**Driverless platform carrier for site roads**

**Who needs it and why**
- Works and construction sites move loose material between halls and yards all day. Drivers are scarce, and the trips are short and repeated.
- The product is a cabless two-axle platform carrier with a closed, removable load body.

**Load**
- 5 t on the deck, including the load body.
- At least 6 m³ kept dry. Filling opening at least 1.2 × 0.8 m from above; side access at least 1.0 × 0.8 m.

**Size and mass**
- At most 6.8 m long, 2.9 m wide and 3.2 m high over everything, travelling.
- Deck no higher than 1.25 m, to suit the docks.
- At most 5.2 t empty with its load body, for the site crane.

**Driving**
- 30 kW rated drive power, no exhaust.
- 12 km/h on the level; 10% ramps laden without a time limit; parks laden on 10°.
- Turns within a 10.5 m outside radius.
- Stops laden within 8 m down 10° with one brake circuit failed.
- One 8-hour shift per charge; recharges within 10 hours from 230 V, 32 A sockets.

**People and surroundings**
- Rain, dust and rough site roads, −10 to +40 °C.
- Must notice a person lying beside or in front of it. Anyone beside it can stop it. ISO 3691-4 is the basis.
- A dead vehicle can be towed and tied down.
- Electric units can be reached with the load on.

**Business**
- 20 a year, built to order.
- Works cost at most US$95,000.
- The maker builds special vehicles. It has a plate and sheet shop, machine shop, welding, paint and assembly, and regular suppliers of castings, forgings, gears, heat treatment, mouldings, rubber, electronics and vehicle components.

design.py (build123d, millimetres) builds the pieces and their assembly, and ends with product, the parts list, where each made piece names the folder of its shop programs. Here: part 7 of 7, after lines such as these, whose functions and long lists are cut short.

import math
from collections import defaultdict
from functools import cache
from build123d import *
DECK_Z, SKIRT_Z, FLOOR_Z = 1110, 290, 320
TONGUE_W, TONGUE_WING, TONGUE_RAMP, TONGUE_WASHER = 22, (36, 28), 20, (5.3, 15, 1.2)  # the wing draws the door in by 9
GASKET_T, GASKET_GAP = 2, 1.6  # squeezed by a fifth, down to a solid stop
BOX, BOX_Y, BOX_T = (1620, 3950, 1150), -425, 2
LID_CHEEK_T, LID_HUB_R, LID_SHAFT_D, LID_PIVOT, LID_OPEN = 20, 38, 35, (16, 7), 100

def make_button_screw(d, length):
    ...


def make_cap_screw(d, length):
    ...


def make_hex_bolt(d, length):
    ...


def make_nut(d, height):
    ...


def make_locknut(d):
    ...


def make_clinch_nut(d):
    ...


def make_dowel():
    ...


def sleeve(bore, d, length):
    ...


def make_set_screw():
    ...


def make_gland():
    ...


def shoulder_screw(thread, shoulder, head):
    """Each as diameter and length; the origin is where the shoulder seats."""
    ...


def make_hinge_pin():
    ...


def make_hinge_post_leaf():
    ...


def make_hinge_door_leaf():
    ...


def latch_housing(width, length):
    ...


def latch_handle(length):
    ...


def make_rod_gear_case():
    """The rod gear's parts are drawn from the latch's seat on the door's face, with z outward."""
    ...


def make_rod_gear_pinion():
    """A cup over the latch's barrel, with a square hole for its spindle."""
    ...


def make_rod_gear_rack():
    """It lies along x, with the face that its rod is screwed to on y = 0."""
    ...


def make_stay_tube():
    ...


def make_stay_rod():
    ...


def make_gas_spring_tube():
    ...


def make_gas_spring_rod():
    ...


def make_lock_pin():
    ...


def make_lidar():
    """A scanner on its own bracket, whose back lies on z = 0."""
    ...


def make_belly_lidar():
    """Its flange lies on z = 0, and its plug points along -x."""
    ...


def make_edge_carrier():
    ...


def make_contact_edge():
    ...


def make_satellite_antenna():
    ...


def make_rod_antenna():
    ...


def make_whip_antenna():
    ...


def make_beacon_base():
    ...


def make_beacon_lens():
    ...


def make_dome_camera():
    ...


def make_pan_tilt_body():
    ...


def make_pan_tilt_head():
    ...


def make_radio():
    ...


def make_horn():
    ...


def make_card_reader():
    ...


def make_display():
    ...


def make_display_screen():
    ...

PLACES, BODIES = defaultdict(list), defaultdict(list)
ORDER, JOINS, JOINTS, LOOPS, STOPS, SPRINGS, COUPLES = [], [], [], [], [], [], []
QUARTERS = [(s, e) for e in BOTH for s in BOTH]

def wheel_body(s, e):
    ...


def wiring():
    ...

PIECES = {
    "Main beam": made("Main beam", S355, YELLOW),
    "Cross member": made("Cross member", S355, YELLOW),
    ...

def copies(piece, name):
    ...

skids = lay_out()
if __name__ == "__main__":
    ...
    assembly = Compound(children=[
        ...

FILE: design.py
        *copies(make_lidar(), "Lidar"),  # Lidar
        *copies(make_belly_lidar(), "Belly lidar"),  # Belly lidar
        *copies(make_edge_carrier(), "Edge carrier"),  # Edge carrier
        *copies(make_contact_edge(), "Contact edge"),  # Contact edge
        *copies(latch_housing(36, 135), "Flush latch"),  # Flush latch
        *copies(latch_handle(90), "Flush latch lever"),  # Flush latch lever
        *copies(latch_housing(42, 205), "Swing latch"),  # Swing latch
        *copies(latch_handle(160), "Swing latch lever"),  # Swing latch lever
        *copies(make_rod_gear_case(), "Rod gear case"),  # Rod gear case
        *copies(make_rod_gear_pinion(), "Rod gear pinion"),  # Rod gear pinion
        *copies(make_rod_gear_rack(), "Rod gear rack"),  # Rod gear rack
        *copies(make_hinge_post_leaf(), "Hinge post leaf"),  # Hinge post leaf
        *copies(make_hinge_door_leaf(), "Hinge door leaf"),  # Hinge door leaf
        *copies(make_hinge_pin(), "Hinge pin"),  # Hinge pin
        *copies(make_stay_tube(), "Stay tube"),  # Stay tube
        *copies(make_stay_rod(), "Stay rod"),  # Stay rod
        *copies(make_gas_spring_tube(), "Gas spring tube"),  # Gas spring tube
        *copies(make_gas_spring_rod(), "Gas spring rod"),  # Gas spring rod
        *copies(sleeve(*TONGUE_WASHER), "Tongue washer"),  # Tongue washer
        *copies(shoulder_screw((12, 22), LID_PIVOT, (24, 11)), "Lid pivot"),  # Lid pivot
        *copies(make_lock_pin(), "Lock pin"),  # Lock pin
        *copies(make_satellite_antenna(), "Satellite antenna"),  # Satellite antenna
        *copies(make_rod_antenna(), "Rod antenna"),  # Rod antenna
        *copies(make_whip_antenna(), "Whip antenna"),  # Whip antenna
        *copies(make_beacon_base(), "Beacon base"),  # Beacon base
        *copies(make_beacon_lens(), "Beacon lens"),  # Beacon lens
        *copies(make_dome_camera(), "Dome camera"),  # Dome camera
        *copies(make_pan_tilt_body(), "Pan-tilt camera"),  # Pan-tilt camera
        *copies(make_pan_tilt_head(), "Pan-tilt head"),  # Pan-tilt head
        *copies(make_radio(), "Radio"),  # Radio
        *copies(make_horn(), "Horn"),  # Horn
        *copies(make_card_reader(), "Card reader"),  # Card reader
        *copies(make_display(), "Display"),  # Display
        *copies(make_display_screen(), "Display screen"),  # Display screen
        *copies(make_gland(), "Cable gland"),  # Cable gland
        *copies(make_button_screw(4, 8), "Button screw M4x8"),  # Button screw M4x8
        *copies(make_button_screw(4, 12), "Button screw M4x12"),  # Button screw M4x12
        *copies(make_button_screw(5, 10), "Button screw M5x10"),  # Button screw M5x10
        *copies(make_button_screw(5, 12), "Button screw M5x12"),  # Button screw M5x12
        *copies(make_button_screw(5, 16), "Button screw M5x16"),  # Button screw M5x16
        *copies(make_button_screw(6, 12), "Button screw M6x12"),  # Button screw M6x12
        *copies(make_button_screw(6, 20), "Black screw M6x20"),  # Black screw M6x20
        *copies(make_cap_screw(3, 6), "Cap screw M3x6"),  # Cap screw M3x6
        *copies(make_cap_screw(6, 12), "Cap screw M6x12"),  # Cap screw M6x12
        *copies(make_cap_screw(6, 16), "Cap screw M6x16"),  # Cap screw M6x16
        *copies(make_cap_screw(6, 75), "Cap screw M6x75"),  # Cap screw M6x75
        *copies(make_cap_screw(8, 16), "Cap screw M8x16"),  # Cap screw M8x16
        *copies(make_cap_screw(8, 25), "Cap screw M8x25"),  # Cap screw M8x25
        *copies(make_cap_screw(10, 20), "Cap screw M10x20"),  # Cap screw M10x20
        *copies(make_cap_screw(10, 30), "Cap screw M10x30"),  # Cap screw M10x30
        *copies(make_cap_screw(12, 20), "Cap screw M12x20"),  # Cap screw M12x20
        *copies(make_cap_screw(12, 35), "Cap screw M12x35"),  # Cap screw M12x35
        *copies(make_cap_screw(16, 35), "Cap screw M16x35"),  # Cap screw M16x35
        *copies(make_cap_screw(16, 40), "Cap screw M16x40"),  # Cap screw M16x40
        *copies(make_cap_screw(16, 45), "Cap screw M16x45"),  # Cap screw M16x45
        *copies(make_hex_bolt(12, 25), "Hex bolt M12x25"),  # Hex bolt M12x25
        *copies(make_hex_bolt(16, 35), "Hex bolt M16x35"),  # Hex bolt M16x35
        *copies(make_hex_bolt(20, 100), "Hex bolt M20x100"),  # Hex bolt M20x100
        *copies(make_hex_bolt(20, 110), "Hex bolt M20x110"),  # Hex bolt M20x110
        *copies(make_hex_bolt(24, 130), "Hex bolt M24x130"),  # Hex bolt M24x130
        *copies(make_clinch_nut(4), "Clinch nut M4"),  # Clinch nut M4
        *copies(make_clinch_nut(5), "Clinch nut M5"),  # Clinch nut M5
        *copies(make_clinch_nut(6), "Clinch nut M6"),  # Clinch nut M6
        *copies(make_dowel(), "Dowel 8x24"),  # Dowel 8x24
        *copies(sleeve(6.4, 12, GASKET_GAP), "Washer M6"),  # Washer M6
        *copies(make_set_screw(), "Set screw M12x25"),  # Set screw M12x25
        *copies(make_nut(20, 10), "Thin nut M20"),  # Thin nut M20
        *copies(make_nut(20, 10), "Thin nut M20 LH"),  # Thin nut M20 LH
        *copies(make_locknut(5), "Locknut M5"),  # Locknut M5
        *copies(make_locknut(6), "Locknut M6"),  # Locknut M6
        *copies(make_locknut(8), "Locknut M8"),  # Locknut M8
        *copies(make_locknut(12), "Locknut M12"),  # Locknut M12
        *copies(make_locknut(16), "Locknut M16"),  # Locknut M16
        *copies(make_locknut(20), "Locknut M20"),  # Locknut M20
        *copies(make_locknut(24), "Locknut M24"),  # Locknut M24
        *copies(sleeve(17, 50, 3), "Washer M16"),  # Washer M16
    ])

    product = {
        "name": "Driverless heavy-load platform carrier",
        "yearly": 20,
        "pieces": PIECES,
        "bodies": dict(BODIES),
        "joins": JOINS,
        "joints": JOINTS,
        "stops": STOPS,
        "loops": LOOPS,
        "couples": COUPLES,
        "springs": SPRINGS,
        "rolls": {"along": [0, 1, 0], "wheels": [[wheel_body(s, e), name] for s, e in QUARTERS for name in BODIES[wheel_body(s, e)] if name.startswith("Tyre")], "driven_by": "rear left wheel"},
        # traction: 130 N m and 220 N m through 30:1 at 95%; 9.2 t ask 560 N m on the flat, 3,350 on a 10% grade and 5,400 on 10 degrees.
        #   The parking brake's 6,000 N m at the axle hold them on 10 degrees (4,900), and are within the reducer's running torque
        # wheel brakes: 2 x 1,400 and 2 x 3,700 N m stop 9.2 t from 4.06 m/s at 3.8 m/s2 on the flat, and at 2.1 down 10 degrees. The motor
        #   holds a descent, at a speed within its 30 kW; charging ends at 90%, which leaves the battery room for 240 m of height
        # steering: 1,000 N m at each standing wheel, with the friction of its bushes, ask 10,000 N straight ahead and 14,300 at full left lock
        "drives": [{"joint": "differential", "by": ["Motor stator-1", "Motor rotor-1"], "rated": 3700, "peak": 6200, "speed": 750, "brake": True},
                   {"joint": "steering", "by": ["Servo case-1", "Servo rod-1"], "rated": 16000, "peak": 22000, "speed": 100, "brake": True}],
        # the 5 t include the box, and bear on the deck through its skids: 2,600 kg on each rear tyre standing, 2,850 on 10 degrees,
        #   and 3,100 in a bend, where the controller keeps to 0.15 g (12 km/h at full lock)
        "tools": [{"on": "Deck plate-1", "at": [0, BOX_Y, DECK_Z], "payload_kg": 5000}],
        "carries": [{"on": skids, "newtons": 49000}],
        # Rails
        #   307 V, 200 A: eight modules in series > battery manager and fuse > lid socket > service disconnect and fuses > two contactors
        #     to the inverter and the steering drive, and a third, which a stop leaves shut, to the converter
        #   24 V, 125 A: fused outlets of the converter > computer (6 A), controller board (8 A), steering drive (3 A), rear junction box (12 A) and
        #     buffer battery, whose fused outlets feed the brake unit (25 A) and the front junction box (6 A). The key switch works the main
        #     relay between the buffer's cells and all of this rail; off, it also drops the converter's contactor. A charging plug wakes the converter
        #   5 V, 1 A and 3.3 V, 0.3 A: regulators on the controller board
        #   The controller board's 24 V also feed the safety controller, and through it the parking brake, both brake valves and the belly lidars
        #   230 V, 32 A: charging inlet > the converter's fused charger, which reads the inlet's pilot lead and takes its limits from the battery
        #     manager over CAN; the inlet's earth core has its own stud, 60 above the bay's drained floor
        # Cell voltages and thermistors: a monitor in each module, chained to the battery manager, whose relay feeds the heaters on charge only
        # Earth straps bond both trays to studs like it and the motor to the inverter; the servo's lead has an earth core, and the
        #   battery case is bolted to bare pads
        # Traction motor, 180 A peak: inverter, three 35 mm2 leads; its resolver: inverter, own lead
        # Steering servo, 11 A peak, and its brake: steering drive, one hybrid lead; its encoder: steering drive, own lead
        # Parking brake, 3.3 A: MOSFET output of the controller board, fed through the safety controller's relay; a 39 V suppressor across
        #   the coil lets it drop in 0.1 s. Its monitor switch and the switch of its release lever: safety controller, a lead each
        # Wheel brakes: the brake unit works each axle's pair through the valve block of that axle's accumulator, which it also keeps charged;
        #   wheel speed sensors: brake unit, a lead each; CAN from the front junction box
        # Brake valves, 0.3 A each, and the accumulators' pressure switches: safety controller, a lead to each block
        # Kingpin angle sensors: front junction box, CANopen; fan and pump: outputs of the rear junction box
        # Belly lidars, 0.5 A each: safety controller, a lead each
        # Corner lidars, cameras, lamps, beacon, horn, reader, display, radio and antennas: the junction box at their end, a lead each
        # Satellite antennas and inertial unit: navigation unit > computer > controller board > CAN to the battery and the distribution box,
        #   and from there a CAN lead each to the inverter (with its 24 V), the steering drive and the converter
        # Four stop buttons, two contact edges and the lidars' fields: two channels through the junction boxes to the safety controller,
        #   which also reads the key switch and the converter's interlock (no driving with a plug in the inlet). A low accumulator, a release
        #   lever that is over, or a parking brake that doesn't follow its coil opens the same chain
        # A stop opens the inverter's safe torque off and takes the current from both brake valves: the accumulators then apply the wheel
        #   brakes, with or without the brake unit. The parking brake is cut off at standstill, after 0.2 s if the wheels slow by less than
        #   1.5 m/s2, and at once if 24 V is lost; the steering and the drive contactors are cut at standstill. With the rear circuit dead,
        #   9.2 t stop within 7 m down 10 degrees, and put 110 kJ into the parking brake
        # A dead vehicle stays on its wheel brakes while the tow bar is coupled and the lever thrown; the hand valves free it last
        # The corner lidars see the ground from 1.3 m out. The belly lidars look out under the skirts, 250 above the ground, and see
        #   a lying person along both flanks and before both bumpers; each covers what the wheels hide from the other
        # Cables are tied to each rung, and hoses and leads end in their units' plugs and couplings; ties and plugs are left out
        "cables": wiring(),
        "order": ORDER,
        "show": [{"move": {"differential": -280}, "seconds": 1.4},
                 {"move": {"differential": -390, "steering": 88}, "seconds": 1},
                 {"move": {"differential": -500, "steering": -105, "front suspension": 3}, "seconds": 1.2},
                 {"move": {"differential": -620, "steering": 0, "front suspension": 0, "rear suspension": 3}, "seconds": 0.9},
                 {"move": {"differential": -720, "rear suspension": 0}, "seconds": 0.6},
                 {"move": {"rear left door latch": 90, "rear right door latch": 90, "left wide door latch": 90, "hatch pin": 80}, "seconds": 0.3},
                 {"move": {"rear left door": 95, "rear right door": 95, "left wide door": 95, "hatch": 95}, "seconds": 1}],
        "spec": {"grams": 4700000, "size": [None, None, 2840], "volts": 307, "watts": 30000, "run_hours": 8, "hot": {name: 15 for name in BODIES["frame"] if name.startswith("Battery module")}},
    }
